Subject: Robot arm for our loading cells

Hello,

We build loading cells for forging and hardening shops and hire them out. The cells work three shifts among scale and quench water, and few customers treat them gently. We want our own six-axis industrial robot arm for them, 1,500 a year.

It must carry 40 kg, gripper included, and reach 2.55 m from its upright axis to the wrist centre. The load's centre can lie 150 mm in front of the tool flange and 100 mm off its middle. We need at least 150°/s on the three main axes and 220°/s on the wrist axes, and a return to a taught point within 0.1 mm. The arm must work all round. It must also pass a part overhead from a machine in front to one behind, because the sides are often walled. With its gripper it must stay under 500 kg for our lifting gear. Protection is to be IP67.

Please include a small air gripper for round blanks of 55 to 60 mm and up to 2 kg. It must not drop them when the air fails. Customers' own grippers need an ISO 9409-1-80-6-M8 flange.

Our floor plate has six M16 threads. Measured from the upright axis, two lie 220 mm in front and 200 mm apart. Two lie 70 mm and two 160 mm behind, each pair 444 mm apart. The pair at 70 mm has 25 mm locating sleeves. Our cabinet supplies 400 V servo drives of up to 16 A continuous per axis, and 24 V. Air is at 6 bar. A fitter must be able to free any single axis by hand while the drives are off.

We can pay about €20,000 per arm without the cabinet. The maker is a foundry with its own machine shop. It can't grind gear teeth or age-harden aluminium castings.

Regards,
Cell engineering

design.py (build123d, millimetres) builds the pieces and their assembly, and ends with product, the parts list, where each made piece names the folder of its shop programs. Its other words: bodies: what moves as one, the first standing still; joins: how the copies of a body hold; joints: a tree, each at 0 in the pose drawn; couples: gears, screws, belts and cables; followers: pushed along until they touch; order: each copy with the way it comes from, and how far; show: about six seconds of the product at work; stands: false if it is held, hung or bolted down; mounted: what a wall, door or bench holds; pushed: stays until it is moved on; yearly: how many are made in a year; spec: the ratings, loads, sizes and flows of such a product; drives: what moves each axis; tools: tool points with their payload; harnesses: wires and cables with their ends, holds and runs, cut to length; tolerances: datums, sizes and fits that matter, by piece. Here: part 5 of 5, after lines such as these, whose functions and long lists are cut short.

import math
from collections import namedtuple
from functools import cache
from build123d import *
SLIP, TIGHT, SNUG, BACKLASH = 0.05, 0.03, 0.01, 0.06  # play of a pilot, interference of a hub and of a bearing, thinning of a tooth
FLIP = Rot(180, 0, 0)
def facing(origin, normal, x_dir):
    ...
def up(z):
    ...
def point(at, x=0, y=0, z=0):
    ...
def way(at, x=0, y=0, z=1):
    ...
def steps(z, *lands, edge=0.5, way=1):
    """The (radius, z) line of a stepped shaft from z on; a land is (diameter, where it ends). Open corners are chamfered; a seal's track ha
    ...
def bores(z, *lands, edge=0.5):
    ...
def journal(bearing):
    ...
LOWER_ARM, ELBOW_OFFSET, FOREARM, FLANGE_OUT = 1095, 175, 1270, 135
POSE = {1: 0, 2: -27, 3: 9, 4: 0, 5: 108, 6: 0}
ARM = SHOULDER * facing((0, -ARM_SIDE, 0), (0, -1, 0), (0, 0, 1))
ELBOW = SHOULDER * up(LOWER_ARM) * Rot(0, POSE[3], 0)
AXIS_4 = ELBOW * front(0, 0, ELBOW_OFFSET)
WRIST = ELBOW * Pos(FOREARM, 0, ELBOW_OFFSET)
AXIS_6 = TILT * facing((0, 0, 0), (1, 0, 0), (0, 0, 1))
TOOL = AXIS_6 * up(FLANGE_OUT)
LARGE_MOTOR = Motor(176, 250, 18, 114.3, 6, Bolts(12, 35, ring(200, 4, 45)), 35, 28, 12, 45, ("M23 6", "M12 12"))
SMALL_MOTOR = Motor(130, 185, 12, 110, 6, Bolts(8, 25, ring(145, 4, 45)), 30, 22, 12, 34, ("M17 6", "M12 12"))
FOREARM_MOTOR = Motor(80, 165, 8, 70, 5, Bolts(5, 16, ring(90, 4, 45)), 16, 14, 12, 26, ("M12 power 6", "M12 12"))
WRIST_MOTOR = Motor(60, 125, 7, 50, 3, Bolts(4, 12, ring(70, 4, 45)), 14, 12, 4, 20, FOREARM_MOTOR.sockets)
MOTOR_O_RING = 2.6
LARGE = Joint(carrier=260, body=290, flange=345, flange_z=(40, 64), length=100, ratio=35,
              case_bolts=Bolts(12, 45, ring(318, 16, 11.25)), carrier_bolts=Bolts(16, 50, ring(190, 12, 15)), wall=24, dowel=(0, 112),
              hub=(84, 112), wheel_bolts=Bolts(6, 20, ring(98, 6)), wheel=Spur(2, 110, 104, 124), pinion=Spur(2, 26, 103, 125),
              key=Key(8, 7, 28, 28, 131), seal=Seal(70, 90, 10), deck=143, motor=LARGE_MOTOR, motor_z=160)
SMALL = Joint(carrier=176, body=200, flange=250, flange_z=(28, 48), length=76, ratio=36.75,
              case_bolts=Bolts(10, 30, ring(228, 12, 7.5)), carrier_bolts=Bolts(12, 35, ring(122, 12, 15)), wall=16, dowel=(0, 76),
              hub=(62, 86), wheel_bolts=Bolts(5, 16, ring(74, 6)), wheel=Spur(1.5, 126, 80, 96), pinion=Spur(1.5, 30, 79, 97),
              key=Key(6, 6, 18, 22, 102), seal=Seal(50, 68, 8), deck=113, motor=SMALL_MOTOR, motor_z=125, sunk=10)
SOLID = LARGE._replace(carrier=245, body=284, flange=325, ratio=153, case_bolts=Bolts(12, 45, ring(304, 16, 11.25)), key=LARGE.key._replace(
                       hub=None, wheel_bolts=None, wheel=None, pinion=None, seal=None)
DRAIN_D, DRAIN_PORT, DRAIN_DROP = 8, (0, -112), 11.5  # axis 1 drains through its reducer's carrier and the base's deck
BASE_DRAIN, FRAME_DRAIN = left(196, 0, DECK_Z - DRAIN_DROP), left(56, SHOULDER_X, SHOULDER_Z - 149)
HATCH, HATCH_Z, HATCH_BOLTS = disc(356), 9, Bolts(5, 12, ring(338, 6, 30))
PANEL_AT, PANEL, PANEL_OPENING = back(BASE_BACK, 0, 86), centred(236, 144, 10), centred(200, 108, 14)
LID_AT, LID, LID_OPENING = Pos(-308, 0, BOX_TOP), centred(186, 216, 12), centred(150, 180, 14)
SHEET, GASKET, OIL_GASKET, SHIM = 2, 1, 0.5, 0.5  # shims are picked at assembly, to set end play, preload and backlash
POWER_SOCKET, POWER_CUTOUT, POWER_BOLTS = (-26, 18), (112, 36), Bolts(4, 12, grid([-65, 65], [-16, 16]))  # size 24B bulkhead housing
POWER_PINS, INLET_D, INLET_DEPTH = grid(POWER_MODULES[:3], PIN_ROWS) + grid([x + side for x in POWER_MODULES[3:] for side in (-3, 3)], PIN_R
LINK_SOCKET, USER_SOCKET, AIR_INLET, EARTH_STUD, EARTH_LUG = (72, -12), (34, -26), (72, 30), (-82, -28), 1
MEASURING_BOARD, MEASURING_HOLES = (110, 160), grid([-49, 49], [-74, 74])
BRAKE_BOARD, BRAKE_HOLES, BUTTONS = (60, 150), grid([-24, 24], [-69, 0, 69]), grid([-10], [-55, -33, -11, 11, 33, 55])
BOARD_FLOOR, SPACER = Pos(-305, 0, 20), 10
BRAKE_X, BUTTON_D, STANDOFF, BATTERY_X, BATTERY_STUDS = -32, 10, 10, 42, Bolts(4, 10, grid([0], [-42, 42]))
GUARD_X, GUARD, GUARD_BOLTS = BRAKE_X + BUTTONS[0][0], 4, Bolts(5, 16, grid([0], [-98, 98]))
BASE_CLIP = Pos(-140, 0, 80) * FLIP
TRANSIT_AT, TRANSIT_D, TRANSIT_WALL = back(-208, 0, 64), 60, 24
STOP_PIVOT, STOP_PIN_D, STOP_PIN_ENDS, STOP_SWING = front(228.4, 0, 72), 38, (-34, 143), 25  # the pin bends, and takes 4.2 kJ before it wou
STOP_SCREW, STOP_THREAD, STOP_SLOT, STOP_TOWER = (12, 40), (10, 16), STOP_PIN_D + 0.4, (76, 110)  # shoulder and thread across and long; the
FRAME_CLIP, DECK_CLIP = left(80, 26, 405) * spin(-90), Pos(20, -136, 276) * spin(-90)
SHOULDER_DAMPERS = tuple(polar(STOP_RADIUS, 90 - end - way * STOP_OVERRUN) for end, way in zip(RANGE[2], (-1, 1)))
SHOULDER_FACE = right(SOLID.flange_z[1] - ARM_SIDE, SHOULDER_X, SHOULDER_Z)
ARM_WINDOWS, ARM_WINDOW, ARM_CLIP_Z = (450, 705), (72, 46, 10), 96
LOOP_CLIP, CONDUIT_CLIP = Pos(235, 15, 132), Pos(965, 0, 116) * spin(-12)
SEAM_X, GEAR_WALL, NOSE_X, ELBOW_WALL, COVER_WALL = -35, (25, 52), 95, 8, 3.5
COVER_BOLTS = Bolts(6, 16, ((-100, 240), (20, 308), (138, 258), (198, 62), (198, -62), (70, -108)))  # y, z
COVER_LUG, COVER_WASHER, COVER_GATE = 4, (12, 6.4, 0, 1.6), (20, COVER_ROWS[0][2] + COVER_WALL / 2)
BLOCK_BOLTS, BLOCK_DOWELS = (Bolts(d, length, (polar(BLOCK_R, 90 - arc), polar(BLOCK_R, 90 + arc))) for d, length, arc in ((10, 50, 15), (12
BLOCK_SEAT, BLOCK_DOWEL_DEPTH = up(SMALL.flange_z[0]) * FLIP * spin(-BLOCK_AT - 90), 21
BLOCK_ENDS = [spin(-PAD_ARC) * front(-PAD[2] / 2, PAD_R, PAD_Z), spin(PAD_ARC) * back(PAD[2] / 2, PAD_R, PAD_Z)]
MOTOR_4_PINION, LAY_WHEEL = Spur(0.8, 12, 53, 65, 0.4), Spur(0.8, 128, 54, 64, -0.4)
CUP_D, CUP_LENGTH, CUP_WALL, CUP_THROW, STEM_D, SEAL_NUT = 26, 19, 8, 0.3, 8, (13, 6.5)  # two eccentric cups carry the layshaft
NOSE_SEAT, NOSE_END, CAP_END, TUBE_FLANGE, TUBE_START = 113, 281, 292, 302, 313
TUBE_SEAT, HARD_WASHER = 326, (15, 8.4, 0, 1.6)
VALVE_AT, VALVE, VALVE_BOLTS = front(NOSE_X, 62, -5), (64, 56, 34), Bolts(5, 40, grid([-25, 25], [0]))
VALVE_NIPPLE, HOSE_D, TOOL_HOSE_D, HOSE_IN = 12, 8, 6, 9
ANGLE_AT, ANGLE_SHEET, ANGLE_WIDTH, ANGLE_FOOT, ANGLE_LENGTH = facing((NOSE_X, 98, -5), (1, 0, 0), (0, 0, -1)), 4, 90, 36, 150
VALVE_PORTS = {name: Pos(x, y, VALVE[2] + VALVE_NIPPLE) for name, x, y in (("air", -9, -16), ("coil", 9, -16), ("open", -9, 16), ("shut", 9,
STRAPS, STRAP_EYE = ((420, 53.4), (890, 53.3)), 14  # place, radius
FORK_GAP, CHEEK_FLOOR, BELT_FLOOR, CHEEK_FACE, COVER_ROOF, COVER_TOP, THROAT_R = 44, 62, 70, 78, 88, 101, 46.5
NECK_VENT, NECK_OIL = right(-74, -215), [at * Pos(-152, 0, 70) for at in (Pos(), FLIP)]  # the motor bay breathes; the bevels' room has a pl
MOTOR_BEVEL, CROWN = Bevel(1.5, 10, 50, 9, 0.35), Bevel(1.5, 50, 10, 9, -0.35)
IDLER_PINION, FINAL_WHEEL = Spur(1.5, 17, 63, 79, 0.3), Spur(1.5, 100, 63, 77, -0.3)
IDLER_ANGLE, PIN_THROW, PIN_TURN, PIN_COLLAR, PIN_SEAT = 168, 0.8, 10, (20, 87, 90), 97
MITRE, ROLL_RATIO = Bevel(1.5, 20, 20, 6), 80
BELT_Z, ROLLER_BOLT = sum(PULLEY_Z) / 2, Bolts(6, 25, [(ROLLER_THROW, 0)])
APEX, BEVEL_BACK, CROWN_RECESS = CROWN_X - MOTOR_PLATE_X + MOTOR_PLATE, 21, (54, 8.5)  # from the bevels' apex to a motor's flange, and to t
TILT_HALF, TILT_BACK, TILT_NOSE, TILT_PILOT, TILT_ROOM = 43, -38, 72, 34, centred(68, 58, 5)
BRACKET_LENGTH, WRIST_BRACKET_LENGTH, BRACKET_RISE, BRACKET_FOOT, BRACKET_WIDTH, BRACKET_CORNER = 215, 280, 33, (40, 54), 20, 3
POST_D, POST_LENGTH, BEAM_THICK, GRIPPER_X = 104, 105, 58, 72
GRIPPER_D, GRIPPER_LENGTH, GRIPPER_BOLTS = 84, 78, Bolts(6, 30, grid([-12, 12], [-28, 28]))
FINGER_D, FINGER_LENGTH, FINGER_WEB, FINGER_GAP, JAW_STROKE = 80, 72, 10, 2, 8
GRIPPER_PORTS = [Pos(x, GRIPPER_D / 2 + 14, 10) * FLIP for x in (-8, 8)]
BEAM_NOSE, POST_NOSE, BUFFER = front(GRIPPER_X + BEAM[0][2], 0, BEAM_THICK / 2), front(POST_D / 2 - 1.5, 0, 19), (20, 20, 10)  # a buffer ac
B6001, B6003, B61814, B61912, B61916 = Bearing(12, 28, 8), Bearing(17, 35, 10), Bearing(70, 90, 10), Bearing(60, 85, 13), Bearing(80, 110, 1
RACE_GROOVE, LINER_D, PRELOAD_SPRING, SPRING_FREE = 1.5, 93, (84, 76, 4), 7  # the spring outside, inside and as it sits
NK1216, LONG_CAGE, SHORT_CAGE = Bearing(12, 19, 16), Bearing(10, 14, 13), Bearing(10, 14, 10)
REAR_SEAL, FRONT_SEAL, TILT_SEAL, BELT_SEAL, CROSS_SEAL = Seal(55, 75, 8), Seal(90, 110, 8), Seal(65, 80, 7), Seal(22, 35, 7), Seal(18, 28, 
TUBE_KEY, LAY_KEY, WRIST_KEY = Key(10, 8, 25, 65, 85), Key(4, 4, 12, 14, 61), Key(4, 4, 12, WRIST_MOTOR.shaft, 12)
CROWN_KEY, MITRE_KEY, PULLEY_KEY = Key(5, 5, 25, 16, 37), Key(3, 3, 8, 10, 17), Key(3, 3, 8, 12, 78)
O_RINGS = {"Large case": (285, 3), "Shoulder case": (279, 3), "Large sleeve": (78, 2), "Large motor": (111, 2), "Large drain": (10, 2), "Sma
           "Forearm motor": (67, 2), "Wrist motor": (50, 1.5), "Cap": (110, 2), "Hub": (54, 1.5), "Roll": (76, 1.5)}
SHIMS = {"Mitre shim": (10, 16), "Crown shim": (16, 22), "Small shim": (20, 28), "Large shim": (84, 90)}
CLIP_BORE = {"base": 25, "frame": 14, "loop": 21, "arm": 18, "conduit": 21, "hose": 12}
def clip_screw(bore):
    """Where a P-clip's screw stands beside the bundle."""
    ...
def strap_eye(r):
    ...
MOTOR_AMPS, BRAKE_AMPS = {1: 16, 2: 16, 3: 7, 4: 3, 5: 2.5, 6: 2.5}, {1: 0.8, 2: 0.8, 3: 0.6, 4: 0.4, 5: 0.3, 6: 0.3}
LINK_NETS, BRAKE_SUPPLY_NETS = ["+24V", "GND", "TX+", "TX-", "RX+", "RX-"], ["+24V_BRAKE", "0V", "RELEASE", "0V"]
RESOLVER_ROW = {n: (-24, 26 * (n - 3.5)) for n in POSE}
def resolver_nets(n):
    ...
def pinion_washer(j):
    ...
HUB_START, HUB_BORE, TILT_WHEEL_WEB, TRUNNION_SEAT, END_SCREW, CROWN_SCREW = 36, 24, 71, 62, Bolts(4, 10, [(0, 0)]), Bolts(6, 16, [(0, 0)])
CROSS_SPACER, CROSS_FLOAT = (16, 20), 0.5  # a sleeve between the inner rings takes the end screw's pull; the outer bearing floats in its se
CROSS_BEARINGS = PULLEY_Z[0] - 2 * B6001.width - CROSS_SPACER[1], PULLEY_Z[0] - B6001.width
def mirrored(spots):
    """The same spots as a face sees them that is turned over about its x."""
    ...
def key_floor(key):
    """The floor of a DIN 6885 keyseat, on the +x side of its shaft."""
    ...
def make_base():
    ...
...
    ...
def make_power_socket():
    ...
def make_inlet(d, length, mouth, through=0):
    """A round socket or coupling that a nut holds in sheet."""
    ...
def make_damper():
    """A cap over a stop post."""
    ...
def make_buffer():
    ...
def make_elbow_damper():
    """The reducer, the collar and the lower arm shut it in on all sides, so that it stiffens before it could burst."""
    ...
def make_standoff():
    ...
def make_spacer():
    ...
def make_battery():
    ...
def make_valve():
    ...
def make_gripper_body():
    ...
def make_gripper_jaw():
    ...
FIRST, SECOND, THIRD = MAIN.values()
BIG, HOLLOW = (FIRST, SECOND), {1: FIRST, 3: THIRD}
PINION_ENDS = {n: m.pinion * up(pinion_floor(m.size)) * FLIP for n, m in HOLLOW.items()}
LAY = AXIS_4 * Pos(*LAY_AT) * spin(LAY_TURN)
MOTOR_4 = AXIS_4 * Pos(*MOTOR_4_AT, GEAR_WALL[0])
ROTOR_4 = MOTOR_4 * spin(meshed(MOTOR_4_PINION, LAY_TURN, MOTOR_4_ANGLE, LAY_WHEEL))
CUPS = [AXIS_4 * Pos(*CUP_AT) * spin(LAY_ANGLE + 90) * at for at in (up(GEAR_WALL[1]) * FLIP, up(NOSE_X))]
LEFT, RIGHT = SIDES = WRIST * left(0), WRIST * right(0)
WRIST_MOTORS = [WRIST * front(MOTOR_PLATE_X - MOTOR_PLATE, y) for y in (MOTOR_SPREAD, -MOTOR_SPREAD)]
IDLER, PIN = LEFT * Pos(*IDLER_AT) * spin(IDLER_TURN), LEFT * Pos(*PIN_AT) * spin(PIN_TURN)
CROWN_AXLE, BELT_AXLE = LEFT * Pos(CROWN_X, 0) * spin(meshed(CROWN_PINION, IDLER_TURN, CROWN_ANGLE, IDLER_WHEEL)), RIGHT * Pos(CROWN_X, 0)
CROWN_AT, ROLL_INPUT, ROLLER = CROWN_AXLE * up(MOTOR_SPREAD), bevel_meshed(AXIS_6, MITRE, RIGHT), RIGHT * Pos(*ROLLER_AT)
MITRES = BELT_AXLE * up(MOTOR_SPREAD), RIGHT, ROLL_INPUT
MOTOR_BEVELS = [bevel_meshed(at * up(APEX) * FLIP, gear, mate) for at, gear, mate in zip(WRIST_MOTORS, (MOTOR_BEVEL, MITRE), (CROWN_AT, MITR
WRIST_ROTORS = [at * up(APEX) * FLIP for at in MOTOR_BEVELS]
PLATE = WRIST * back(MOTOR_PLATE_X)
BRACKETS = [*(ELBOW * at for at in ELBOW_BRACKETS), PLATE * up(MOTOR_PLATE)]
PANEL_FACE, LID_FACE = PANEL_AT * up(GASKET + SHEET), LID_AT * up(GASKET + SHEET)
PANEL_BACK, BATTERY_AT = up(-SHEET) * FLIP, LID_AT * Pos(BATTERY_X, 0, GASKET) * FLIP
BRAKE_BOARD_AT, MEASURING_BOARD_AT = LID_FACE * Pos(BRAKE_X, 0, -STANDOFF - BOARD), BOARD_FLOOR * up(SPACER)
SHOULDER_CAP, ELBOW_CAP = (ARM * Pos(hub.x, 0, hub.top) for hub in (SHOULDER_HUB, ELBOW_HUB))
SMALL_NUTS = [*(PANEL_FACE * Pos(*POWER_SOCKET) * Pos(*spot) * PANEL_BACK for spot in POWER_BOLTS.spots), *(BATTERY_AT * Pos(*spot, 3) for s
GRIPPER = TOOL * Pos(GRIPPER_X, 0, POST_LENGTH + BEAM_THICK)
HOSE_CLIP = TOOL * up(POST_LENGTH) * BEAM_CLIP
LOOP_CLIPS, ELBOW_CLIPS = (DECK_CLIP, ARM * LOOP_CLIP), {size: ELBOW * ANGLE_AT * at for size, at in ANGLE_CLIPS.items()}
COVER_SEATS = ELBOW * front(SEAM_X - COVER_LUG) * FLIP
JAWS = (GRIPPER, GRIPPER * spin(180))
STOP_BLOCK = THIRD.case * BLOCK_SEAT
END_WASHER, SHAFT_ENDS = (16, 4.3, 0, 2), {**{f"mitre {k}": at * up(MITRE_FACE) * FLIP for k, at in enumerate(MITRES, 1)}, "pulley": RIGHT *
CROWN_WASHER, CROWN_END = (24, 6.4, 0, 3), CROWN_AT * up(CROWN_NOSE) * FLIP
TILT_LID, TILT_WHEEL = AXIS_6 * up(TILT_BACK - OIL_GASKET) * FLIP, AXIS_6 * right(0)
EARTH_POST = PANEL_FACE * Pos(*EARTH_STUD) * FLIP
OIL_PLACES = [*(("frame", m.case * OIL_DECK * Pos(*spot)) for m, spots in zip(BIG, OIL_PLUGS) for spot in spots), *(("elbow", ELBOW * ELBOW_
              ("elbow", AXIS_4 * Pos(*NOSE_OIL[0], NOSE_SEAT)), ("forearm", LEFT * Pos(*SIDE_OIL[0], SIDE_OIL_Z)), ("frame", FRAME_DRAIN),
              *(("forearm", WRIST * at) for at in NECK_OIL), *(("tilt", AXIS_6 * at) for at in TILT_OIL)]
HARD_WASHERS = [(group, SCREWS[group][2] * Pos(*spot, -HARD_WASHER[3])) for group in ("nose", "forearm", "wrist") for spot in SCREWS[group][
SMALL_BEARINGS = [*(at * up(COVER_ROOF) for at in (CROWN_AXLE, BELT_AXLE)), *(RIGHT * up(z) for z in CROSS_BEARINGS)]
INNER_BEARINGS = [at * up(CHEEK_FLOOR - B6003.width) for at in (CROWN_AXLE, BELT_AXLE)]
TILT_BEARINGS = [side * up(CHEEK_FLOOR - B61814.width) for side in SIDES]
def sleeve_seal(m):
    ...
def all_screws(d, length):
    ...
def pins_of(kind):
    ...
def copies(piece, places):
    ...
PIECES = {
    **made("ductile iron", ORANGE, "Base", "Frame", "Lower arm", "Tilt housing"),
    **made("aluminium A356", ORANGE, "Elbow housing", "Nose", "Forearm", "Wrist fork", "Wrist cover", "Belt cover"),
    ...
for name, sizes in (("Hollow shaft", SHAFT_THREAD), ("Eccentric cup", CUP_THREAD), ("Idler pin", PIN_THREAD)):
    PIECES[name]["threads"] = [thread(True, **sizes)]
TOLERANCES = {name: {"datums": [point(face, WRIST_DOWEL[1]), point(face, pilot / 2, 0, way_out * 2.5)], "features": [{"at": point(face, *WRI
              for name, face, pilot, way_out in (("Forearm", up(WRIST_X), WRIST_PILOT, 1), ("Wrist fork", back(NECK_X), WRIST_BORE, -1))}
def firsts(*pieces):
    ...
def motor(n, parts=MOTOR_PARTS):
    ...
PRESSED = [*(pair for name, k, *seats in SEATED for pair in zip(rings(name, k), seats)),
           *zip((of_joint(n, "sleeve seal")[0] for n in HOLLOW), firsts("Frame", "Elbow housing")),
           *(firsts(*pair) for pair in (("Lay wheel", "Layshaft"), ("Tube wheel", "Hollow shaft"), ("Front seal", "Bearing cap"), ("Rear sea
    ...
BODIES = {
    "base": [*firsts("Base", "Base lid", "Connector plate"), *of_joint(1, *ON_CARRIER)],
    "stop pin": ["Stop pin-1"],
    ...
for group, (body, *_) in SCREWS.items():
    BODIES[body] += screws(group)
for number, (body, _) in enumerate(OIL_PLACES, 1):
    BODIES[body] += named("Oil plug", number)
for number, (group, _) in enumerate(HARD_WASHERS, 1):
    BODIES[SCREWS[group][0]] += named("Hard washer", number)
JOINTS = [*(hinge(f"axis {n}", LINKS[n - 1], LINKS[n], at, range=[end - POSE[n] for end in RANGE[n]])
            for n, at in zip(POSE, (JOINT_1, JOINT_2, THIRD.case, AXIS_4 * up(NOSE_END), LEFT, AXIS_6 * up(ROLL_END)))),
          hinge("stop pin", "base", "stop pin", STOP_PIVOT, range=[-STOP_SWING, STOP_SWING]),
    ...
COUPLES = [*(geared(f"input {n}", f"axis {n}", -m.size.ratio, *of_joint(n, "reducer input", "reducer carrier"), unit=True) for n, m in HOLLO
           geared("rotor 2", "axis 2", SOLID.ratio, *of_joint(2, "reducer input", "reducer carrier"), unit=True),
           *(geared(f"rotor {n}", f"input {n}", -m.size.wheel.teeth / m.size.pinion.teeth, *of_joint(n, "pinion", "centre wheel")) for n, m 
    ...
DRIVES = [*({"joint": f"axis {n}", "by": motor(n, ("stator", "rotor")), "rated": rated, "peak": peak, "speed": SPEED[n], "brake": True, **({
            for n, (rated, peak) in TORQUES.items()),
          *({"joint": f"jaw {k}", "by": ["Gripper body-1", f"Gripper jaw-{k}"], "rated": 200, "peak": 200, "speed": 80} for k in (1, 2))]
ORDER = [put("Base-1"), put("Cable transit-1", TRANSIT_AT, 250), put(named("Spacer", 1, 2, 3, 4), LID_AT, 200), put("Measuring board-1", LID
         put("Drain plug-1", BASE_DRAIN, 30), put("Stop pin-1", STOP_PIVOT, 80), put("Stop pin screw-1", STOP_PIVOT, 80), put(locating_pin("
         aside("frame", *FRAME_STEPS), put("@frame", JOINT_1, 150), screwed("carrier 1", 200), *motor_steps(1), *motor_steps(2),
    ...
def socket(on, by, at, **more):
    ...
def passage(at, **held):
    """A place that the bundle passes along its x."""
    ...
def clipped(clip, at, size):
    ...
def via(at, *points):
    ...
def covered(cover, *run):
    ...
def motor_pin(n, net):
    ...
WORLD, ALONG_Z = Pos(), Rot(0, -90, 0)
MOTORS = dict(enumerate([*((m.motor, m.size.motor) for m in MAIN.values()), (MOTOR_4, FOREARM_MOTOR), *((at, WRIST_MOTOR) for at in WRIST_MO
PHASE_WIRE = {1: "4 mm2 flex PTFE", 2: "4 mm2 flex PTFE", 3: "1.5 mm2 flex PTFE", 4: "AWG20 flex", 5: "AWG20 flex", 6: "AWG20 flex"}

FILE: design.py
POWER_BACK, LINK_BACK, USER_BACK, AIR_BACK = (PANEL_FACE * Pos(*spot, -INLET_DEPTH) * FLIP for spot in (POWER_SOCKET, LINK_SOCKET, USER_SOCKET, AIR_INLET))
PLUGGED = {"motor 1": {"exit": [1, 0, 0], "row": [0, 0, 1]}, "resolver 1": {"exit": [0, 0, 1]}, "motor 2": {"exit": [0, -1, 0]}, "resolver 2": {"exit": [0, -1, 0]},
           "motor 3": {"exit": way(ELBOW, 0, -0.8, 0.6)}, "resolver 3": {"exit": way(ELBOW, 0, -0.6, 0.8)},
           **{f"{kind} {n}": {"after": "Wrist bracket-1"} for n in (5, 6) for kind in ("motor", "resolver")}}

ARM_HARNESS = {
    "name": "Arm harness", "after": "Valve-1",
    "ends": {"power": socket("Power socket-1", "spring", POWER_BACK, pins={str(k): point(POWER_BACK, *pin) for k, pin in enumerate(POWER_PINS, 1)}, amps=40, mm2=6),  # 16 A from pin 13 on; crimped contacts that latch in the insert
             "earth": {"on": "Earth nut-1", "by": "ring M5", "at": point(EARTH_POST, z=SHEET + 4.7), "out": [0, 0, 1], "row": way(EARTH_POST)},
             "arm earth": {"on": "Lower arm-1", "by": "ring M5", "at": point(ARM * ARM_EARTH), "out": way(ARM, 1, 0, 0), "row": way(ARM * ARM_EARTH)},
             "user": socket("User socket-1", "solder", USER_BACK), "air": socket("Air inlet-1", "fitting", AIR_BACK),
             "brake supply": {"board": "Brake board-1", "ref": "J1"}, "brakes": {"board": "Brake board-1", "ref": "J2"},
             **{f"board {n}": {"board": "Measuring board-1", "ref": f"J{n}", "keyed": "numbered sleeves"} for n in POSE},
             **{f"{kind} {n}": socket(motor(n)[0], plug, at * mouth, keyed="numbered sleeves", **PLUGGED.get(f"{kind} {n}", {}))
                for n, (at, m) in MOTORS.items() for kind, plug, mouth in zip(("motor", "resolver"), m.sockets, motor_sockets(m))},
             "valve air": socket("Valve-1", "fitting", ELBOW * VALVE_AT * VALVE_PORTS["air"] * up(-HOSE_IN)),
             "valve coil": socket("Valve-1", "M8 3", ELBOW * VALVE_AT * VALVE_PORTS["coil"], fitted_in_place=True)},
    "holds": {"panel": passage(Pos(-330, 30, 108)), "box": passage(TRANSIT_AT * up(-TRANSIT_WALL / 2) * ALONG_Z, by="Cable transit-1"),
              "base": clipped("Base clip-1", BASE_CLIP, "base"), "frame": clipped("Frame clip-1", FRAME_CLIP, "frame"),
              **{name: clipped(f"Loop clip-{k}", LOOP_CLIPS[k - 1], "loop") for k, name in enumerate(("deck", "shoulder"), 1)},
              **{f"arm {k}": clipped(f"Arm clip-{k}", ARM * arm_clip(x), "arm") for k, x in enumerate(ARM_WINDOWS, 1)},
              "elbow": passage(BRACKETS[1] * Pos(0, 23, 150) * ALONG_Z, tie="Harness bracket-2"),
              "tube": passage(BRACKETS[0] * Pos(0, 25, 190) * ALONG_Z, tie="Harness bracket-1", after="@wrist"),
              "wrist": passage(BRACKETS[2] * Pos(0, 25, WRIST_BRACKET_LENGTH - 7) * ALONG_Z, tie="Wrist bracket-1", after="Wrist bracket-1"),
              "conduit": clipped("Conduit clip-1", ARM * CONDUIT_CLIP, "conduit"), "valve": clipped("Conduit clip-2", ELBOW_CLIPS["conduit"], "conduit")},
    "runs": [["power", 80, "panel"], covered("ties", "panel", 153, "box", 56, "base"), ["panel", 130, *via(WORLD, (-380, 75, 110)), "earth"], ["panel", 80, "brake supply"],
             covered("sleeve", "box", 200, *via(WORLD, (-290, -30, 100)), "brakes"), ["box", 268, *via(WORLD, (-320, -34, 110)), "user"], ["box", 275, *via(WORLD, (-320, -68, 110)), "air"],
             *(["box", length, *via(MEASURING_BOARD_AT, (x + 40, 0.9 * y, 50)), f"board {n}"] for (n, (x, y)), length in zip(RESOLVER_ROW.items(), (186, 171, 166, 166, 171, 186))),
             covered("sleeve", "base", 620, *via(WORLD, (-75, 25, 50), (-10, 40, 45), (10, 18, 85), (0, 14, 135), (0, 14, 280), (14, 65, 345)), "frame"),
             *(covered("sleeve", "frame", length, *via(WORLD, *points), name) for name, length, points in (
                 ("motor 1", 230, ((10, 120, 475), (-40, 160, 475))), ("resolver 1", 395, ((10, 105, 510), (-40, 130, 570), (-120, 140, 570))),
                 ("motor 2", 190, ((24, 130, 470),)), ("resolver 2", 230, ((32, 130, 505),)))),
             covered("sleeve", "base", 730, *via(WORLD, (-75, -50, 48), (10, -85, 34), (65, -35, 45), (25, -5, 90), (0, -10, 135), (4, -8, 265), (12, -62, 312)), "deck"),
             covered("sleeve", "deck", 740, *via(WORLD, (28, -240, 296), (80, -355, 360), (135, -380, 480), (130, -320, 600)), "shoulder"),
             covered("sleeve", "shoulder", 235, *via(ARM, (335, 6, 121)), "arm 1", 258, "arm 2",
                     845, *via(ARM, (950, 5, 70), (1055, 0, 65), (LOWER_ARM, 0, 0)), *via(ELBOW, (0, 0, 0), (5, 70, 20), (-15, 100, 75), (-70, 72, 92)), "elbow"),
             ["arm 1", 115, *via(ARM, (500, 32, 95), (522, 14, 98)), "arm earth"],
             covered("ties", "elbow", 225, *via(ELBOW, (-190, 60, 86), (-232, 62, 50)), "motor 3"), ["elbow", 195, *via(ELBOW, (-180, 64, 98), (-222, 84, 92)), "resolver 3"],
             covered("ties", "elbow", 225, *via(ELBOW, (-205, 74, 104), (-252, 86, 145)), "motor 4"), ["elbow", 220, *via(ELBOW, (-195, 56, 100), (-238, 66, 132)), "resolver 4"],
             covered("braid", "elbow", 265, *via(ELBOW, (-205, 48, 100), (-238, 22, 150)), "tube", 1036, *via(AXIS_4, (0, 2, 10), (0, 0, TUBE_START), (0, 5, 650)), "wrist"),
             *(["wrist", 108, f"{kind} {n}"] for n in (5, 6) for kind in ("motor", "resolver")),
             covered("conduit 17", "shoulder", 760, *via(ARM, (450, 80, 150), (650, 95, 145), (850, 35, 135)), "conduit",
                     920, *via(ELBOW, (30, -262, 20), (120, -225, 105), (250, -160, 80), (345, -50, 15), (325, 55, -15)), "valve"),
             ["valve", 113, "valve air"], ["valve", 68, "valve coil"]],

    "wires": [*([f"{net}{n}" if k < 4 else net, f"power.{4 * n - 4 + k}", motor_pin(n, net), f"{PHASE_WIRE[n]} 600 V {colour}", MOTOR_AMPS[n] * (k < 4)]
                for n in POSE for k, (net, colour) in enumerate((("U", "black"), ("V", "brown"), ("W", "grey"), ("PE", "green-yellow")), 1)),
              ["PE", "power.29", "earth.1", f"{PHASE_WIRE[1]} 600 V green-yellow"], ["PE", "power.30", "arm earth.1", f"{PHASE_WIRE[3]} 600 V green-yellow"],
              *([net, f"power.{24 + k}", f"brake supply.{k}", f"AWG20 {colour}", 3.2] for k, (net, colour) in enumerate(zip(BRAKE_SUPPLY_NETS, ("red", "blue", "white", "blue")), 1)),
              *([net, f"brakes.{n + 6 * k}", motor_pin(n, ("BRAKE", "0V")[k]), f"AWG20 flex PTFE 600 V {colour}", BRAKE_AMPS[n]] for n in POSE for k, (net, colour) in enumerate(((f"BRAKE{n}", "red"), ("0V", "blue"))))],
    "cables": [*({"kind": "4x2x0.14 twisted screened robot cable with drain wire", "d": 5.2, "from": f"board {n}", "to": f"resolver {n}",
                  "cores": [[net, str(k), str(k), colour, 0.05] for k, (net, colour) in enumerate(zip(resolver_nets(n), "white brown green yellow grey pink blue red black".split()), 1)]} for n in POSE),
               {"kind": "2x0.25 robot cable", "d": 4, "from": "user", "to": "valve coil", "cores": [["GRIP", "1", "1", "brown", 0.05], ["GRIP_0V", "2", "3", "blue", 0.05]]},
               {"kind": "black PU hose 8x5", "d": HOSE_D, "from": "air", "to": "valve air"}]}
LINK_LEAD = {
    "name": "Link lead", "after": "Connector gasket-1",
    "ends": {"board": {"board": "Measuring board-1", "ref": "J7"}, "socket": socket("Link socket-1", "solder", LINK_BACK, pitch=2)},
    "runs": [covered("twisted", "board", 180, *via(WORLD, (-300, -85, 75), (-360, -90, 76)), "socket")],
    "wires": [[net, f"board.{k}", f"socket.{k}", f"AWG24 {colour}", 0.2] for k, (net, colour) in enumerate(zip(LINK_NETS, "red black white brown green yellow".split()), 1)]}
BATTERY_LEAD = {
    "name": "Battery lead", "after": "Lid gasket-1",
    "ends": {"board": {"board": "Measuring board-1", "ref": "BT1"}, "pack": socket("Battery-1", "lead", BATTERY_AT * Pos(0, -24, 22))},
    "runs": [["board", 165, *via(WORLD, (-250, 90, 90)), "pack"]],
    "wires": [["VBAT", "board.1", "pack.1", "AWG26 red", 0.01], ["GND", "board.2", "pack.2", "AWG26 black", 0.01]]}
GRIPPER_HOSES = {
    "name": "Gripper hoses",
    "ends": {f"{unit} {name}": socket(on, "fitting", at * up(-HOSE_IN)) for name, port in zip(("open", "shut"), GRIPPER_PORTS[::-1])
             for unit, on, at in (("valve", "Valve-1", ELBOW * VALVE_AT * VALVE_PORTS[name]), ("gripper", "Gripper body-1", GRIPPER * port))},
    "holds": {"valve": clipped("Hose clip-2", ELBOW_CLIPS["hose"], "hose"), "gripper": passage(GRIPPER * Pos(0, 58, -38) * ALONG_Z), "beam": clipped("Hose clip-1", HOSE_CLIP, "hose"),
              **{name: passage(AXIS_4 * Pos(*strap_eye(r), z) * ALONG_Z, by=f"{name.title()} hose strap-1") for name, (z, r) in zip(("rear", "front"), STRAPS)}},
    "runs": [*([f"{unit} {name}", length, unit] for unit, length in (("valve", 113), ("gripper", 58)) for name in ("open", "shut")),
             covered("shrink", "valve", 1060, *via(ELBOW, (320, 125, 0), (350, 205, -70), (330, 170, -180), (310, 50, -170), (310, 10, -40), (345, 0, 80)), "rear"),
             covered("sleeve", "rear", 473, *via(ELBOW, (650, 0, 95)), "front",
                     1200, *via(WORLD, (560, -10, 1858), (620, -70, 1810), (625, -150, 1700), (605, -200, 1555), (620, -190, 1440), (685, -110, 1385), (750, -30, 1450), (762, -30, 1600)), "beam",
                     240, *via(TOOL, (-68, 52, 85), (0, 66, 55), (62, 60, 82)), "gripper")],
    "cables": [{"kind": "black PU hose 6x4", "d": TOOL_HOSE_D, "from": f"valve {name}", "to": f"gripper {name}"} for name in ("open", "shut")]}

if __name__ == "__main__":
    assembly = Compound(children=[
        Pos() * make_base(),  # Base-1
        up(HATCH_Z) * FLIP * make_flat(HATCH_FLAT, SHEET),  # Bottom plate-1
        PANEL_AT * make_flat(PANEL_GASKET_FLAT, GASKET),  # Connector gasket-1
        PANEL_AT * up(GASKET) * make_flat(PANEL_FLAT, SHEET),  # Connector plate-1
        PANEL_FACE * Pos(*POWER_SOCKET) * make_power_socket(),  # Power socket-1
        PANEL_FACE * Pos(*LINK_SOCKET) * make_inlet(23, 24, 18),  # Link socket-1
        PANEL_FACE * Pos(*USER_SOCKET) * make_inlet(17, 20, 13),  # User socket-1
        PANEL_FACE * Pos(*AIR_INLET) * make_inlet(16, 18, 8.4, through=6),  # Air inlet-1
        *copies(make_nut(INLET_D, 24, 4), [PANEL_FACE * Pos(*spot) * PANEL_BACK for spot in (LINK_SOCKET, USER_SOCKET, AIR_INLET)]),  # Inlet nut
        *copies(make_nut(4, 7, 3.2), SMALL_NUTS),  # Nut M4
        EARTH_POST * make_round(steps(0, (5, 15))),  # Earth stud-1
        *copies(make_nut(5, 8, 4.7), [EARTH_POST * up(SHEET + z) for z in (0, 4.7 + EARTH_LUG)]),  # Earth nut
        LID_AT * make_flat(LID_GASKET_FLAT, GASKET),  # Lid gasket-1
        LID_AT * up(GASKET) * make_flat(LID_FLAT, SHEET),  # Base lid-1
        *copies(make_standoff(), [LID_FACE * Pos(BRAKE_X + x, y) * FLIP for x, y in BRAKE_HOLES]),  # Standoff
        *copies(make_round(steps(-2.8, (12, -SHEET), (BUTTON_D, 0), (14, 3), edge=0.3)), [LID_FACE * Pos(BRAKE_X + x, y) for x, y in BUTTONS]),  # Button boot
        LID_FACE * Pos(GUARD_X, 0) * make_flat(GUARD_FLAT, GUARD),  # Button guard-1
        *copies(make_round(steps(0, BATTERY_STUDS[:2])), [LID_FACE * Pos(BATTERY_X, y) * FLIP for _, y in BATTERY_STUDS.spots]),  # Battery stud
        TRANSIT_AT * make_round(steps(-TRANSIT_WALL, (TRANSIT_D + 5, 0), (TRANSIT_D + 10, 3)), bores(-TRANSIT_WALL, (CLIP_BORE["base"], 3))),  # Cable transit-1
        BRAKE_BOARD_AT * make_board(BRAKE_BOARD, BRAKE_HOLES),  # Brake board-1
        BATTERY_AT * make_battery(),  # Battery-1
        *copies(make_spacer(), [BOARD_FLOOR * Pos(*spot) for spot in MEASURING_HOLES]),  # Spacer
        MEASURING_BOARD_AT * make_board(MEASURING_BOARD, MEASURING_HOLES),  # Measuring board-1
        STOP_PIVOT * up(-STOP_SLOT / 2) * facing((0, 0, 0), (0, 1, 0), (0, 0, 1)) * make_stop_pin(),  # Stop pin-1
        STOP_PIVOT * make_socket_head(steps(-STOP_SCREW[1] - STOP_THREAD[1], (STOP_THREAD[0], -STOP_SCREW[1]), (STOP_SCREW[0], 0), (18, 9)), 6),  # Stop pin screw-1
        Pos() * make_frame(),  # Frame-1
        FIRST.case * make_reducer_case(LARGE),  # Large reducer case-1
        FIRST.carrier * make_reducer_carrier(LARGE),  # Large reducer carrier-1
        FIRST.case * make_reducer_input(LARGE),  # Large reducer input-1
        FIRST.case * up(LARGE.flange_z[1] + 8) * make_o_ring(*O_RINGS["Large case"]),  # Large case O-ring-1
        FIRST.carrier * up(0.8) * make_o_ring(*O_RINGS["Large sleeve"]),  # Large sleeve O-ring-1
        FIRST.carrier * Pos(*DRAIN_PORT, 0.8) * make_o_ring(*O_RINGS["Large drain"]),  # Large drain O-ring-1
        FIRST.carrier * make_sleeve(LARGE),  # Large sleeve-1
        sleeve_seal(FIRST) * make_lip_seal(LARGE.seal),  # Large sleeve seal-1
        FIRST.case * make_centre_wheel(LARGE),  # Large centre wheel-1
        FIRST.pinion * make_pinion(LARGE),  # Large pinion-1
        PINION_ENDS[1] * make_ring(*pinion_washer(LARGE)),  # Large pinion washer-1
        SECOND.case * make_reducer_case(SOLID),  # Shoulder reducer case-1
        SECOND.carrier * make_solid_carrier(),  # Shoulder reducer carrier-1
        SECOND.pinion * make_input_gear(),  # Shoulder reducer input-1
        SECOND.case * up(SOLID.flange_z[1] + 8) * make_o_ring(*O_RINGS["Shoulder case"]),  # Shoulder case O-ring-1
        *copies(make_key(LARGE.key), [m.pinion * key_floor(m.size.key) for m in BIG]),  # Large motor key
        *copies(make_motor_case(LARGE_MOTOR), [m.motor for m in BIG]),  # Large motor case
        *copies(make_motor_ring(LARGE_MOTOR, 0), [m.motor for m in BIG]),  # Large motor stator
        *copies(make_motor_ring(LARGE_MOTOR, 1), [m.motor for m in BIG]),  # Large motor brake
        *copies(make_motor_ring(LARGE_MOTOR, 2), [m.motor for m in BIG]),  # Large motor resolver
        *copies(make_main_rotor(LARGE), [m.pinion * up(m.size.motor_z) * FLIP for m in BIG]),  # Large motor rotor
        *copies(make_o_ring(*O_RINGS["Large motor"]), [m.motor * up(MOTOR_O_RING) for m in BIG]),  # Large motor O-ring
        *copies(make_damper(), [SHOULDER_FACE * Pos(*spot) for spot in SHOULDER_DAMPERS]),  # Shoulder damper
        ARM * make_lower_arm(),  # Lower arm-1
        SHOULDER_CAP * make_flat(SHOULDER_GASKET_FLAT, GASKET),  # Shoulder gasket-1
        SHOULDER_CAP * up(GASKET) * make_flat(SHOULDER_CAP_FLAT, SHEET),  # Shoulder cap-1
        ELBOW_CAP * make_flat(ELBOW_GASKET_FLAT, GASKET),  # Elbow gasket-1
        ELBOW_CAP * up(GASKET) * make_flat(ELBOW_CAP_FLAT, SHEET),  # Elbow cap-1
        BASE_CLIP * make_p_clip(CLIP_BORE["base"]),  # Base clip-1
        FRAME_CLIP * make_p_clip(CLIP_BORE["frame"]),  # Frame clip-1
        *copies(make_p_clip(CLIP_BORE["loop"]), LOOP_CLIPS),  # Loop clip
        *copies(make_p_clip(CLIP_BORE["arm"]), [ARM * arm_clip(x) for x in ARM_WINDOWS]),  # Arm clip
        *copies(make_p_clip(CLIP_BORE["conduit"]), [ARM * CONDUIT_CLIP, ELBOW_CLIPS["conduit"]]),  # Conduit clip
        *copies(make_p_clip(CLIP_BORE["hose"]), [HOSE_CLIP, ELBOW_CLIPS["hose"]]),  # Hose clip
        ELBOW * ANGLE_AT * make_hose_bracket(),  # Hose bracket-1
        *copies(make_nut(6, 10, 5.2), [at * Pos(*clip_screw(CLIP_BORE[size]), -ANGLE_SHEET) * FLIP for size, at in ELBOW_CLIPS.items()]),  # Nut M6
        ELBOW * make_elbow_housing(),  # Elbow housing-1
        ELBOW * make_elbow_cover(),  # Elbow cover-1
        *copies(make_ring(*COVER_WASHER), [COVER_SEATS * Pos(*spot) for spot in mirrored(COVER_BOLTS.spots)]),  # Cover washer
        THIRD.case * make_reducer_case(SMALL),  # Small reducer case-1
        THIRD.carrier * make_reducer_carrier(SMALL),  # Small reducer carrier-1
        THIRD.case * make_reducer_input(SMALL),  # Small reducer input-1
        THIRD.case * up(SMALL.flange_z[1] + 8) * make_o_ring(*O_RINGS["Small case"]),  # Small case O-ring-1
        THIRD.carrier * up(0.8) * make_o_ring(*O_RINGS["Small sleeve"]),  # Small sleeve O-ring-1
        THIRD.carrier * make_sleeve(SMALL),  # Small sleeve-1
        sleeve_seal(THIRD) * make_lip_seal(SMALL.seal),  # Small sleeve seal-1
        THIRD.case * make_centre_wheel(SMALL),  # Small centre wheel-1
        THIRD.pinion * make_pinion(SMALL),  # Small pinion-1
        PINION_ENDS[3] * make_ring(*pinion_washer(SMALL)),  # Small pinion washer-1
        THIRD.pinion * key_floor(SMALL.key) * make_key(SMALL.key),  # Small motor key-1
        THIRD.motor * make_motor_case(SMALL_MOTOR),  # Small motor case-1
        THIRD.motor * make_motor_ring(SMALL_MOTOR, 0),  # Small motor stator-1
        THIRD.motor * make_motor_ring(SMALL_MOTOR, 1),  # Small motor brake-1
        THIRD.motor * make_motor_ring(SMALL_MOTOR, 2),  # Small motor resolver-1
        THIRD.pinion * up(SMALL.motor_z) * FLIP * make_main_rotor(SMALL),  # Small motor rotor-1
        THIRD.motor * up(MOTOR_O_RING) * make_o_ring(*O_RINGS["Small motor"]),  # Small motor O-ring-1
        STOP_BLOCK * make_stop_block(),  # Stop block-1
        *copies(make_elbow_damper(), [STOP_BLOCK * at for at in BLOCK_ENDS]),  # Elbow damper
        *copies(make_round(steps(0, BLOCK_DOWELS[:2])), [STOP_BLOCK * Pos(*spot, BLOCK_DOWEL_DEPTH - BLOCK_DOWELS.length) for spot in BLOCK_DOWELS.spots]),  # Dowel 12x40
        MOTOR_4 * make_motor_case(FOREARM_MOTOR),  # Forearm motor case-1
        MOTOR_4 * make_motor_ring(FOREARM_MOTOR, 0),  # Forearm motor stator-1
        MOTOR_4 * make_motor_ring(FOREARM_MOTOR, 1),  # Forearm motor brake-1
        MOTOR_4 * make_motor_ring(FOREARM_MOTOR, 2),  # Forearm motor resolver-1
        ROTOR_4 * make_motor_rotor(FOREARM_MOTOR, pinion=MOTOR_4_PINION),  # Forearm motor rotor-1
        MOTOR_4 * up(MOTOR_O_RING) * make_o_ring(*O_RINGS["Forearm motor"]),  # Forearm motor O-ring-1
        LAY * make_layshaft(),  # Layshaft-1
        LAY * make_lay_wheel(),  # Lay wheel-1
        *copies(make_eccentric_cup(), CUPS),  # Eccentric cup
        *copies(make_ring(NK1216.outside, NK1216.bore + SNUG, 0, NK1216.width), [at * Pos(CUP_THROW, 0) for at in CUPS]),  # Needle bearing
        *copies(make_nut(STEM_D, *SEAL_NUT), [*(at * up(CUP_LENGTH + CUP_WALL) for at in CUPS), PIN * up(PIN_SEAT)]),  # Sealing nut
        AXIS_4 * make_nose(),  # Nose-1
        AXIS_4 * up(NOSE_X + 0.6) * make_nose_o_ring(),  # Nose O-ring-1
        AXIS_4 * up(NOSE_END - 0.8) * make_o_ring(*O_RINGS["Cap"]),  # Cap O-ring-1
        AXIS_4 * make_bearing_cap(),  # Bearing cap-1
        AXIS_4 * up(CAP_END) * FLIP * make_lip_seal(FRONT_SEAL),  # Front seal-1
        AXIS_4 * up(GEAR_WALL[0]) * make_lip_seal(REAR_SEAL),  # Rear seal-1
        AXIS_4 * up(NOSE_END - B61916.width) * make_inner_ring(B61916, RACE_GROOVE),  # Front bearing inner ring-1
        AXIS_4 * up(NOSE_END - B61916.width) * make_outer_ring(B61916, RACE_GROOVE),  # Front bearing outer ring-1
        AXIS_4 * up(GEAR_WALL[1] - B61912.width) * make_inner_ring(B61912, RACE_GROOVE),  # Thin bearing inner ring-1
        AXIS_4 * up(GEAR_WALL[1] - B61912.width) * make_outer_ring(B61912, RACE_GROOVE),  # Thin bearing outer ring-1
        AXIS_4 * up(GEAR_WALL[1] - B61912.width) * make_bearing_liner(),  # Bearing liner-1
        AXIS_4 * up(GEAR_WALL[1] - B61912.width) * FLIP * make_ring(*PRELOAD_SPRING[:2], 0, PRELOAD_SPRING[2]),  # Preload spring-1
        TILT_BEARINGS[0] * make_inner_ring(B61814),  # Tilt bearing inner ring-1
        TILT_BEARINGS[0] * make_outer_ring(B61814),  # Tilt bearing outer ring-1
        TILT_BEARINGS[1] * make_inner_ring(B61814),  # Sealed tilt bearing inner ring-1
        TILT_BEARINGS[1] * make_outer_ring(B61814),  # Sealed tilt bearing outer ring-1
        *copies(make_inner_ring(B6003), INNER_BEARINGS),  # Inner bearing inner ring
        *copies(make_outer_ring(B6003), INNER_BEARINGS),  # Inner bearing outer ring
        *copies(make_inner_ring(B6001), SMALL_BEARINGS),  # Small bearing inner ring
        *copies(make_outer_ring(B6001), SMALL_BEARINGS),  # Small bearing outer ring
        *copies(make_shim(*SHIMS["Small shim"]), [at * up(B6001.width) for at in SMALL_BEARINGS[:2]]),  # Small shim
        *copies(make_shim(*SHIMS["Large shim"]), [at * FLIP for at in TILT_BEARINGS]),  # Large shim
        *copies(make_bracket(BRACKET_LENGTH), BRACKETS[:2]),  # Harness bracket
        BRACKETS[2] * make_bracket(WRIST_BRACKET_LENGTH),  # Wrist bracket-1
        ELBOW * VALVE_AT * make_valve(),  # Valve-1
        AXIS_4 * make_hollow_shaft(),  # Hollow shaft-1
        AXIS_4 * up(NOSE_END - B61916.width) * make_locknut(),  # Locknut-1
        AXIS_4 * key_floor(TUBE_KEY) * make_key(TUBE_KEY),  # Tube key-1
        AXIS_4 * make_tube_wheel(),  # Tube wheel-1
        AXIS_4 * make_forearm(),  # Forearm-1
        AXIS_4 * up(STRAPS[0][0]) * make_hose_strap(STRAPS[0][1]),  # Rear hose strap-1
        AXIS_4 * up(STRAPS[1][0]) * make_hose_strap(STRAPS[1][1]),  # Front hose strap-1
        WRIST * make_wrist_fork(),  # Wrist fork-1
        LEFT * make_side_cover(True),  # Wrist cover-1
        RIGHT * make_side_cover(False),  # Belt cover-1
        *copies(make_flat(CHEEK_GASKET_FLAT, OIL_GASKET), [side * up(CHEEK_FACE) for side in SIDES]),  # Cheek gasket
        *copies(make_o_ring(*O_RINGS["Wrist motor"]), [at * up(0.6) for at in WRIST_MOTORS]),  # Wrist motor O-ring
        PLATE * up(-OIL_GASKET) * make_flat(PLATE_GASKET_FLAT, OIL_GASKET),  # Plate gasket-1
        PLATE * make_motor_plate(),  # Motor plate-1
        *copies(make_motor_case(WRIST_MOTOR), WRIST_MOTORS),  # Wrist motor case
        *copies(make_motor_ring(WRIST_MOTOR, 0), WRIST_MOTORS),  # Wrist motor stator
        *copies(make_motor_ring(WRIST_MOTOR, 1), WRIST_MOTORS),  # Wrist motor brake
        *copies(make_motor_ring(WRIST_MOTOR, 2), WRIST_MOTORS),  # Wrist motor resolver
        *copies(make_motor_rotor(WRIST_MOTOR, WRIST_KEY, fit=TIGHT), WRIST_ROTORS),  # Wrist motor rotor
        *copies(make_key(LAY_KEY), [*(at * key_floor(WRIST_KEY) for at in WRIST_ROTORS), LAY * key_floor(LAY_KEY)]),  # Key 4x4
        MOTOR_BEVELS[0] * make_motor_bevel(MOTOR_BEVEL, 39),  # Bevel pinion-1
        CROWN_AT * make_crown_wheel(),  # Crown wheel-1
        CROWN_AT * up(BEVEL_BACK) * make_shim(*SHIMS["Crown shim"]),  # Crown shim-1
        CROWN_AXLE * make_crown_shaft(),  # Crown shaft-1
        CROWN_AXLE * key_floor(CROWN_KEY) * make_key(CROWN_KEY),  # Crown key-1
        IDLER * make_idler_wheel(),  # Idler wheel-1
        IDLER * make_idler_shaft(),  # Idler shaft-1
        IDLER * up(IDLER_PINION.z0 + 0.2) * make_ring(LONG_CAGE.outside, LONG_CAGE.bore, 0, LONG_CAGE.width),  # Long needle cage-1
        IDLER * up(PIN_COLLAR[1] - 0.2) * FLIP * make_ring(SHORT_CAGE.outside, SHORT_CAGE.bore, 0, SHORT_CAGE.width),  # Short needle cage-1
        IDLER * make_ring(PIN_COLLAR[0], LONG_CAGE.bore + SLIP, CHEEK_FLOOR, IDLER_PINION.z0),  # Thrust washer-1
        PIN * make_idler_pin(),  # Idler pin-1
        TILT_WHEEL * make_tilt_wheel(),  # Tilt wheel-1
        LEFT * up(TILT_WHEEL_WEB - 8) * make_round(steps(0, (HUB_BORE + TIGHT, 7))),  # Sealing cap-1
        AXIS_6 * make_tilt_housing(),  # Tilt housing-1
        *copies(make_o_ring(*O_RINGS["Hub"]), [side * up(TILT_HALF - 0.6) for side in SIDES]),  # Hub O-ring
        AXIS_6 * up(TILT_NOSE - 0.6) * make_o_ring(*O_RINGS["Roll"]),  # Roll O-ring-1
        TILT_LID * up(-OIL_GASKET) * make_flat(TILT_GASKET_FLAT, OIL_GASKET),  # Tilt gasket-1
        TILT_LID * make_flat(TILT_LID_FLAT, SHEET),  # Tilt lid-1
        TILT_WHEEL * FLIP * make_trunnion(),  # Trunnion-1
        *copies(make_lip_seal(TILT_SEAL), [side * up(FORK_GAP) for side in SIDES]),  # Tilt seal
        MOTOR_BEVELS[1] * make_motor_bevel(MITRE, 17.5),  # Motor mitre gear-1
        *copies(make_mitre_gear(), MITRES),  # Mitre gear
        *copies(make_shim(*SHIMS["Mitre shim"]), [at * up(BEVEL_BACK) for at in MITRES]),  # Mitre shim
        *copies(make_key(MITRE_KEY), [*(at * key_floor(MITRE_KEY) for at in MITRES), *(at * key_floor(PULLEY_KEY) for at in (BELT_AXLE, RIGHT))]),  # Key 3x3
        BELT_AXLE * make_belt_shaft(),  # Belt shaft-1
        BELT_AXLE * up(BELT_FLOOR) * FLIP * make_lip_seal(BELT_SEAL),  # Belt shaft seal-1
        *copies(make_pulley(), [BELT_AXLE * up(BELT_Z), RIGHT * up(BELT_Z) * FLIP]),  # Pulley
        RIGHT * up(BELT_Z) * make_belt(),  # Belt-1
        ROLLER * make_roller_hub(),  # Roller hub-1
        ROLLER * make_roller(),  # Roller-1
        RIGHT * make_cross_shaft(),  # Cross shaft-1
        RIGHT * up(CROSS_BEARINGS[0] - 1) * FLIP * make_lip_seal(CROSS_SEAL),  # Cross shaft seal-1

        RIGHT * up(CROSS_BEARINGS[1]) * FLIP * make_ring(CROSS_SPACER[0], journal(B6001), 0, CROSS_SPACER[1]),  # Spacer sleeve-1
        *copies(make_ring(*END_WASHER), SHAFT_ENDS.values()),  # End washer
        CROWN_END * make_ring(*CROWN_WASHER),  # Crown washer-1
        AXIS_6 * make_roll_case(),  # Roll reducer case-1
        AXIS_6 * make_roll_output(),  # Roll reducer output-1
        ROLL_INPUT * make_roll_input(),  # Roll reducer input-1
        AXIS_6 * make_tool_flange(),  # Tool flange-1
        TOOL * make_gripper_post(),  # Gripper post-1
        TOOL * up(POST_LENGTH) * make_gripper_beam(),  # Gripper beam-1
        *copies(make_buffer(), [TOOL * up(POST_LENGTH) * BEAM_NOSE, TOOL * POST_NOSE]),  # Beam buffer
        GRIPPER * make_gripper_body(),  # Gripper body-1
        *copies(make_gripper_jaw(), JAWS),  # Gripper jaw
        *copies(make_finger(), [at * up(GRIPPER_LENGTH + 1) for at in JAWS]),  # Finger
        *copies(make_round(steps(0, (8, 20))), [at * up(-10) for at in pins_of("Dowel 8x20").values()]),  # Dowel 8x20
        *copies(make_round(steps(0, (6, 16))), [at * up(-8) for at in pins_of("Dowel 6x16").values()]),  # Dowel 6x16
        *copies(make_diamond_pin(8, 20), pins_of("Diamond pin 8x20").values()),  # Diamond pin 8x20
        *copies(make_diamond_pin(6, 16), pins_of("Diamond pin 6x16").values()),  # Diamond pin 6x16
        *copies(make_socket_head(steps(-8, (10, 0), (14, 3)), 5), [at for _, at in OIL_PLACES]),  # Oil plug
        WRIST * NECK_VENT * make_socket_head(steps(-8, (10, 0), (15, 5)), 4),  # Vent-1
        BASE_DRAIN * make_socket_head(steps(-11, (10, -3)), 5),  # Drain plug-1
        *copies(make_ring(*HARD_WASHER), [at for _, at in HARD_WASHERS]),  # Hard washer
        *all_screws(3, 6),  # Screw M3x6
        *all_screws(4, 10),  # Screw M4x10
        *all_screws(4, 12),  # Screw M4x12
        *all_screws(5, 10),  # Screw M5x10
        *all_screws(5, 12),  # Screw M5x12
        *all_screws(5, 16),  # Screw M5x16
        *all_screws(5, 20),  # Screw M5x20
        *all_screws(5, 30),  # Screw M5x30
        *all_screws(5, 40),  # Screw M5x40
        *all_screws(6, 12),  # Screw M6x12
        *all_screws(6, 16),  # Screw M6x16
        *all_screws(6, 20),  # Screw M6x20
        *all_screws(6, 25),  # Screw M6x25
        *all_screws(6, 30),  # Screw M6x30
        *all_screws(6, 40),  # Screw M6x40
        *all_screws(8, 16),  # Screw M8x16
        *all_screws(8, 25),  # Screw M8x25
        *all_screws(8, 35),  # Screw M8x35
        *all_screws(8, 40),  # Screw M8x40
        *all_screws(8, 55),  # Screw M8x55
        *all_screws(8, 130),  # Screw M8x130
        *all_screws(10, 30),  # Screw M10x30
        *all_screws(10, 50),  # Screw M10x50
        *all_screws(12, 35),  # Screw M12x35
        *all_screws(12, 45),  # Screw M12x45
        *all_screws(16, 50),  # Screw M16x50
    ])

product = {
    "name": "Six-axis industrial robot arm, 40 kg, 2.55 m",
    "yearly": 1500,
    "pieces": PIECES,
    "bodies": BODIES,
    "joins": [*([*pair, "press"] for pair in PRESSED), *([strap, "Forearm-1", "press"] for strap in firsts("Rear hose strap", "Front hose strap"))],
    "tolerances": TOLERANCES,
    "joints": JOINTS,
    "couples": COUPLES,
    "followers": [{"joint": "stop pin", "between": ["Stop pin-1", "Frame-1"], "pushed": True}],
    "drives": DRIVES,
    "tools": [{"on": "Tool flange-1", "at": point(TOOL), "payload_kg": 40}],
    # The drives, the stop button and its contactors are in the controller's cabinet; its cables end at the connector plate.
    # Motors: 400 V from the cabinet's six drives (16, 16, 7, 3, 2.5 and 2.5 A, and 2.5 times that for seconds), power socket pins 1 to 12 (40 A) and 13 to 24 (16 A), arm harness.
    # Earth: one wire to each motor and so to its casting, pin 29 to the connector plate and base, pin 30 to the lower arm. The cabinet fuses each rail.
    # Brakes: 24 V 3.2 A on pins 25 to 28 to the brake board; RELEASE, from a contact in the cabinet, frees all six, a push button one; arm harness.
    # Resolvers and thermistors: measuring board J1 to J6, one screened cable each; its drain wire goes to pin 9 and the shell at the motor, and over the board's spacers to the base.
    # The board: 24 V 0.2 A and RS-422 by the link lead, 3.6 V from the battery; each has a fuse on the board.
    # Gripper: 24 V 0.05 A from the user socket to the valve's coil; 6 bar from the air inlet through the valve and the gripper hoses. The valve at rest shuts the jaws, and so do their springs; the gripper's check valve traps the air if the supply fails.
    "harnesses": [ARM_HARNESS, LINK_LEAD, BATTERY_LEAD, GRIPPER_HOSES],
    "order": ORDER,
    "show": [{"move": {"axis 2": 62, "axis 3": 6, "axis 5": -68, "jaw 1": JAW_STROKE, "jaw 2": JAW_STROKE}, "seconds": 1.2},
             {"move": {"jaw 1": 0, "jaw 2": 0}, "seconds": 0.3},
             {"move": {"axis 2": 25, "axis 3": 0, "axis 5": -25}, "seconds": 0.7},
             {"move": {"axis 1": -90, "axis 2": 40, "axis 3": 10, "axis 4": 90, "axis 5": -50, "axis 6": 120}, "seconds": 1.4},
             {"move": {"axis 2": 55, "axis 3": -5, "axis 4": 0, "axis 5": -130, "axis 6": 0}, "seconds": 1},
             {"move": {"jaw 1": JAW_STROKE, "jaw 2": JAW_STROKE}, "seconds": 0.3},
             {"move": {f"{name} {n}": 0 for name, count in (("axis", 6), ("jaw", 2)) for n in range(1, count + 1)}, "seconds": 1.4}],
    "stands": False,
    "mounted": ["Base-1"],
    # IP67 is that of the gear rooms, the motors with their plugs, and the base's box; the cable ways between them are open, and drain.
    "spec": {"grams": 442000, "volts": 400, "ip": 67, "loads": [{"on": "Tool flange-1", "newtons": 400}], "mates": [["Tool flange-1", "PCD 80"]]},
}
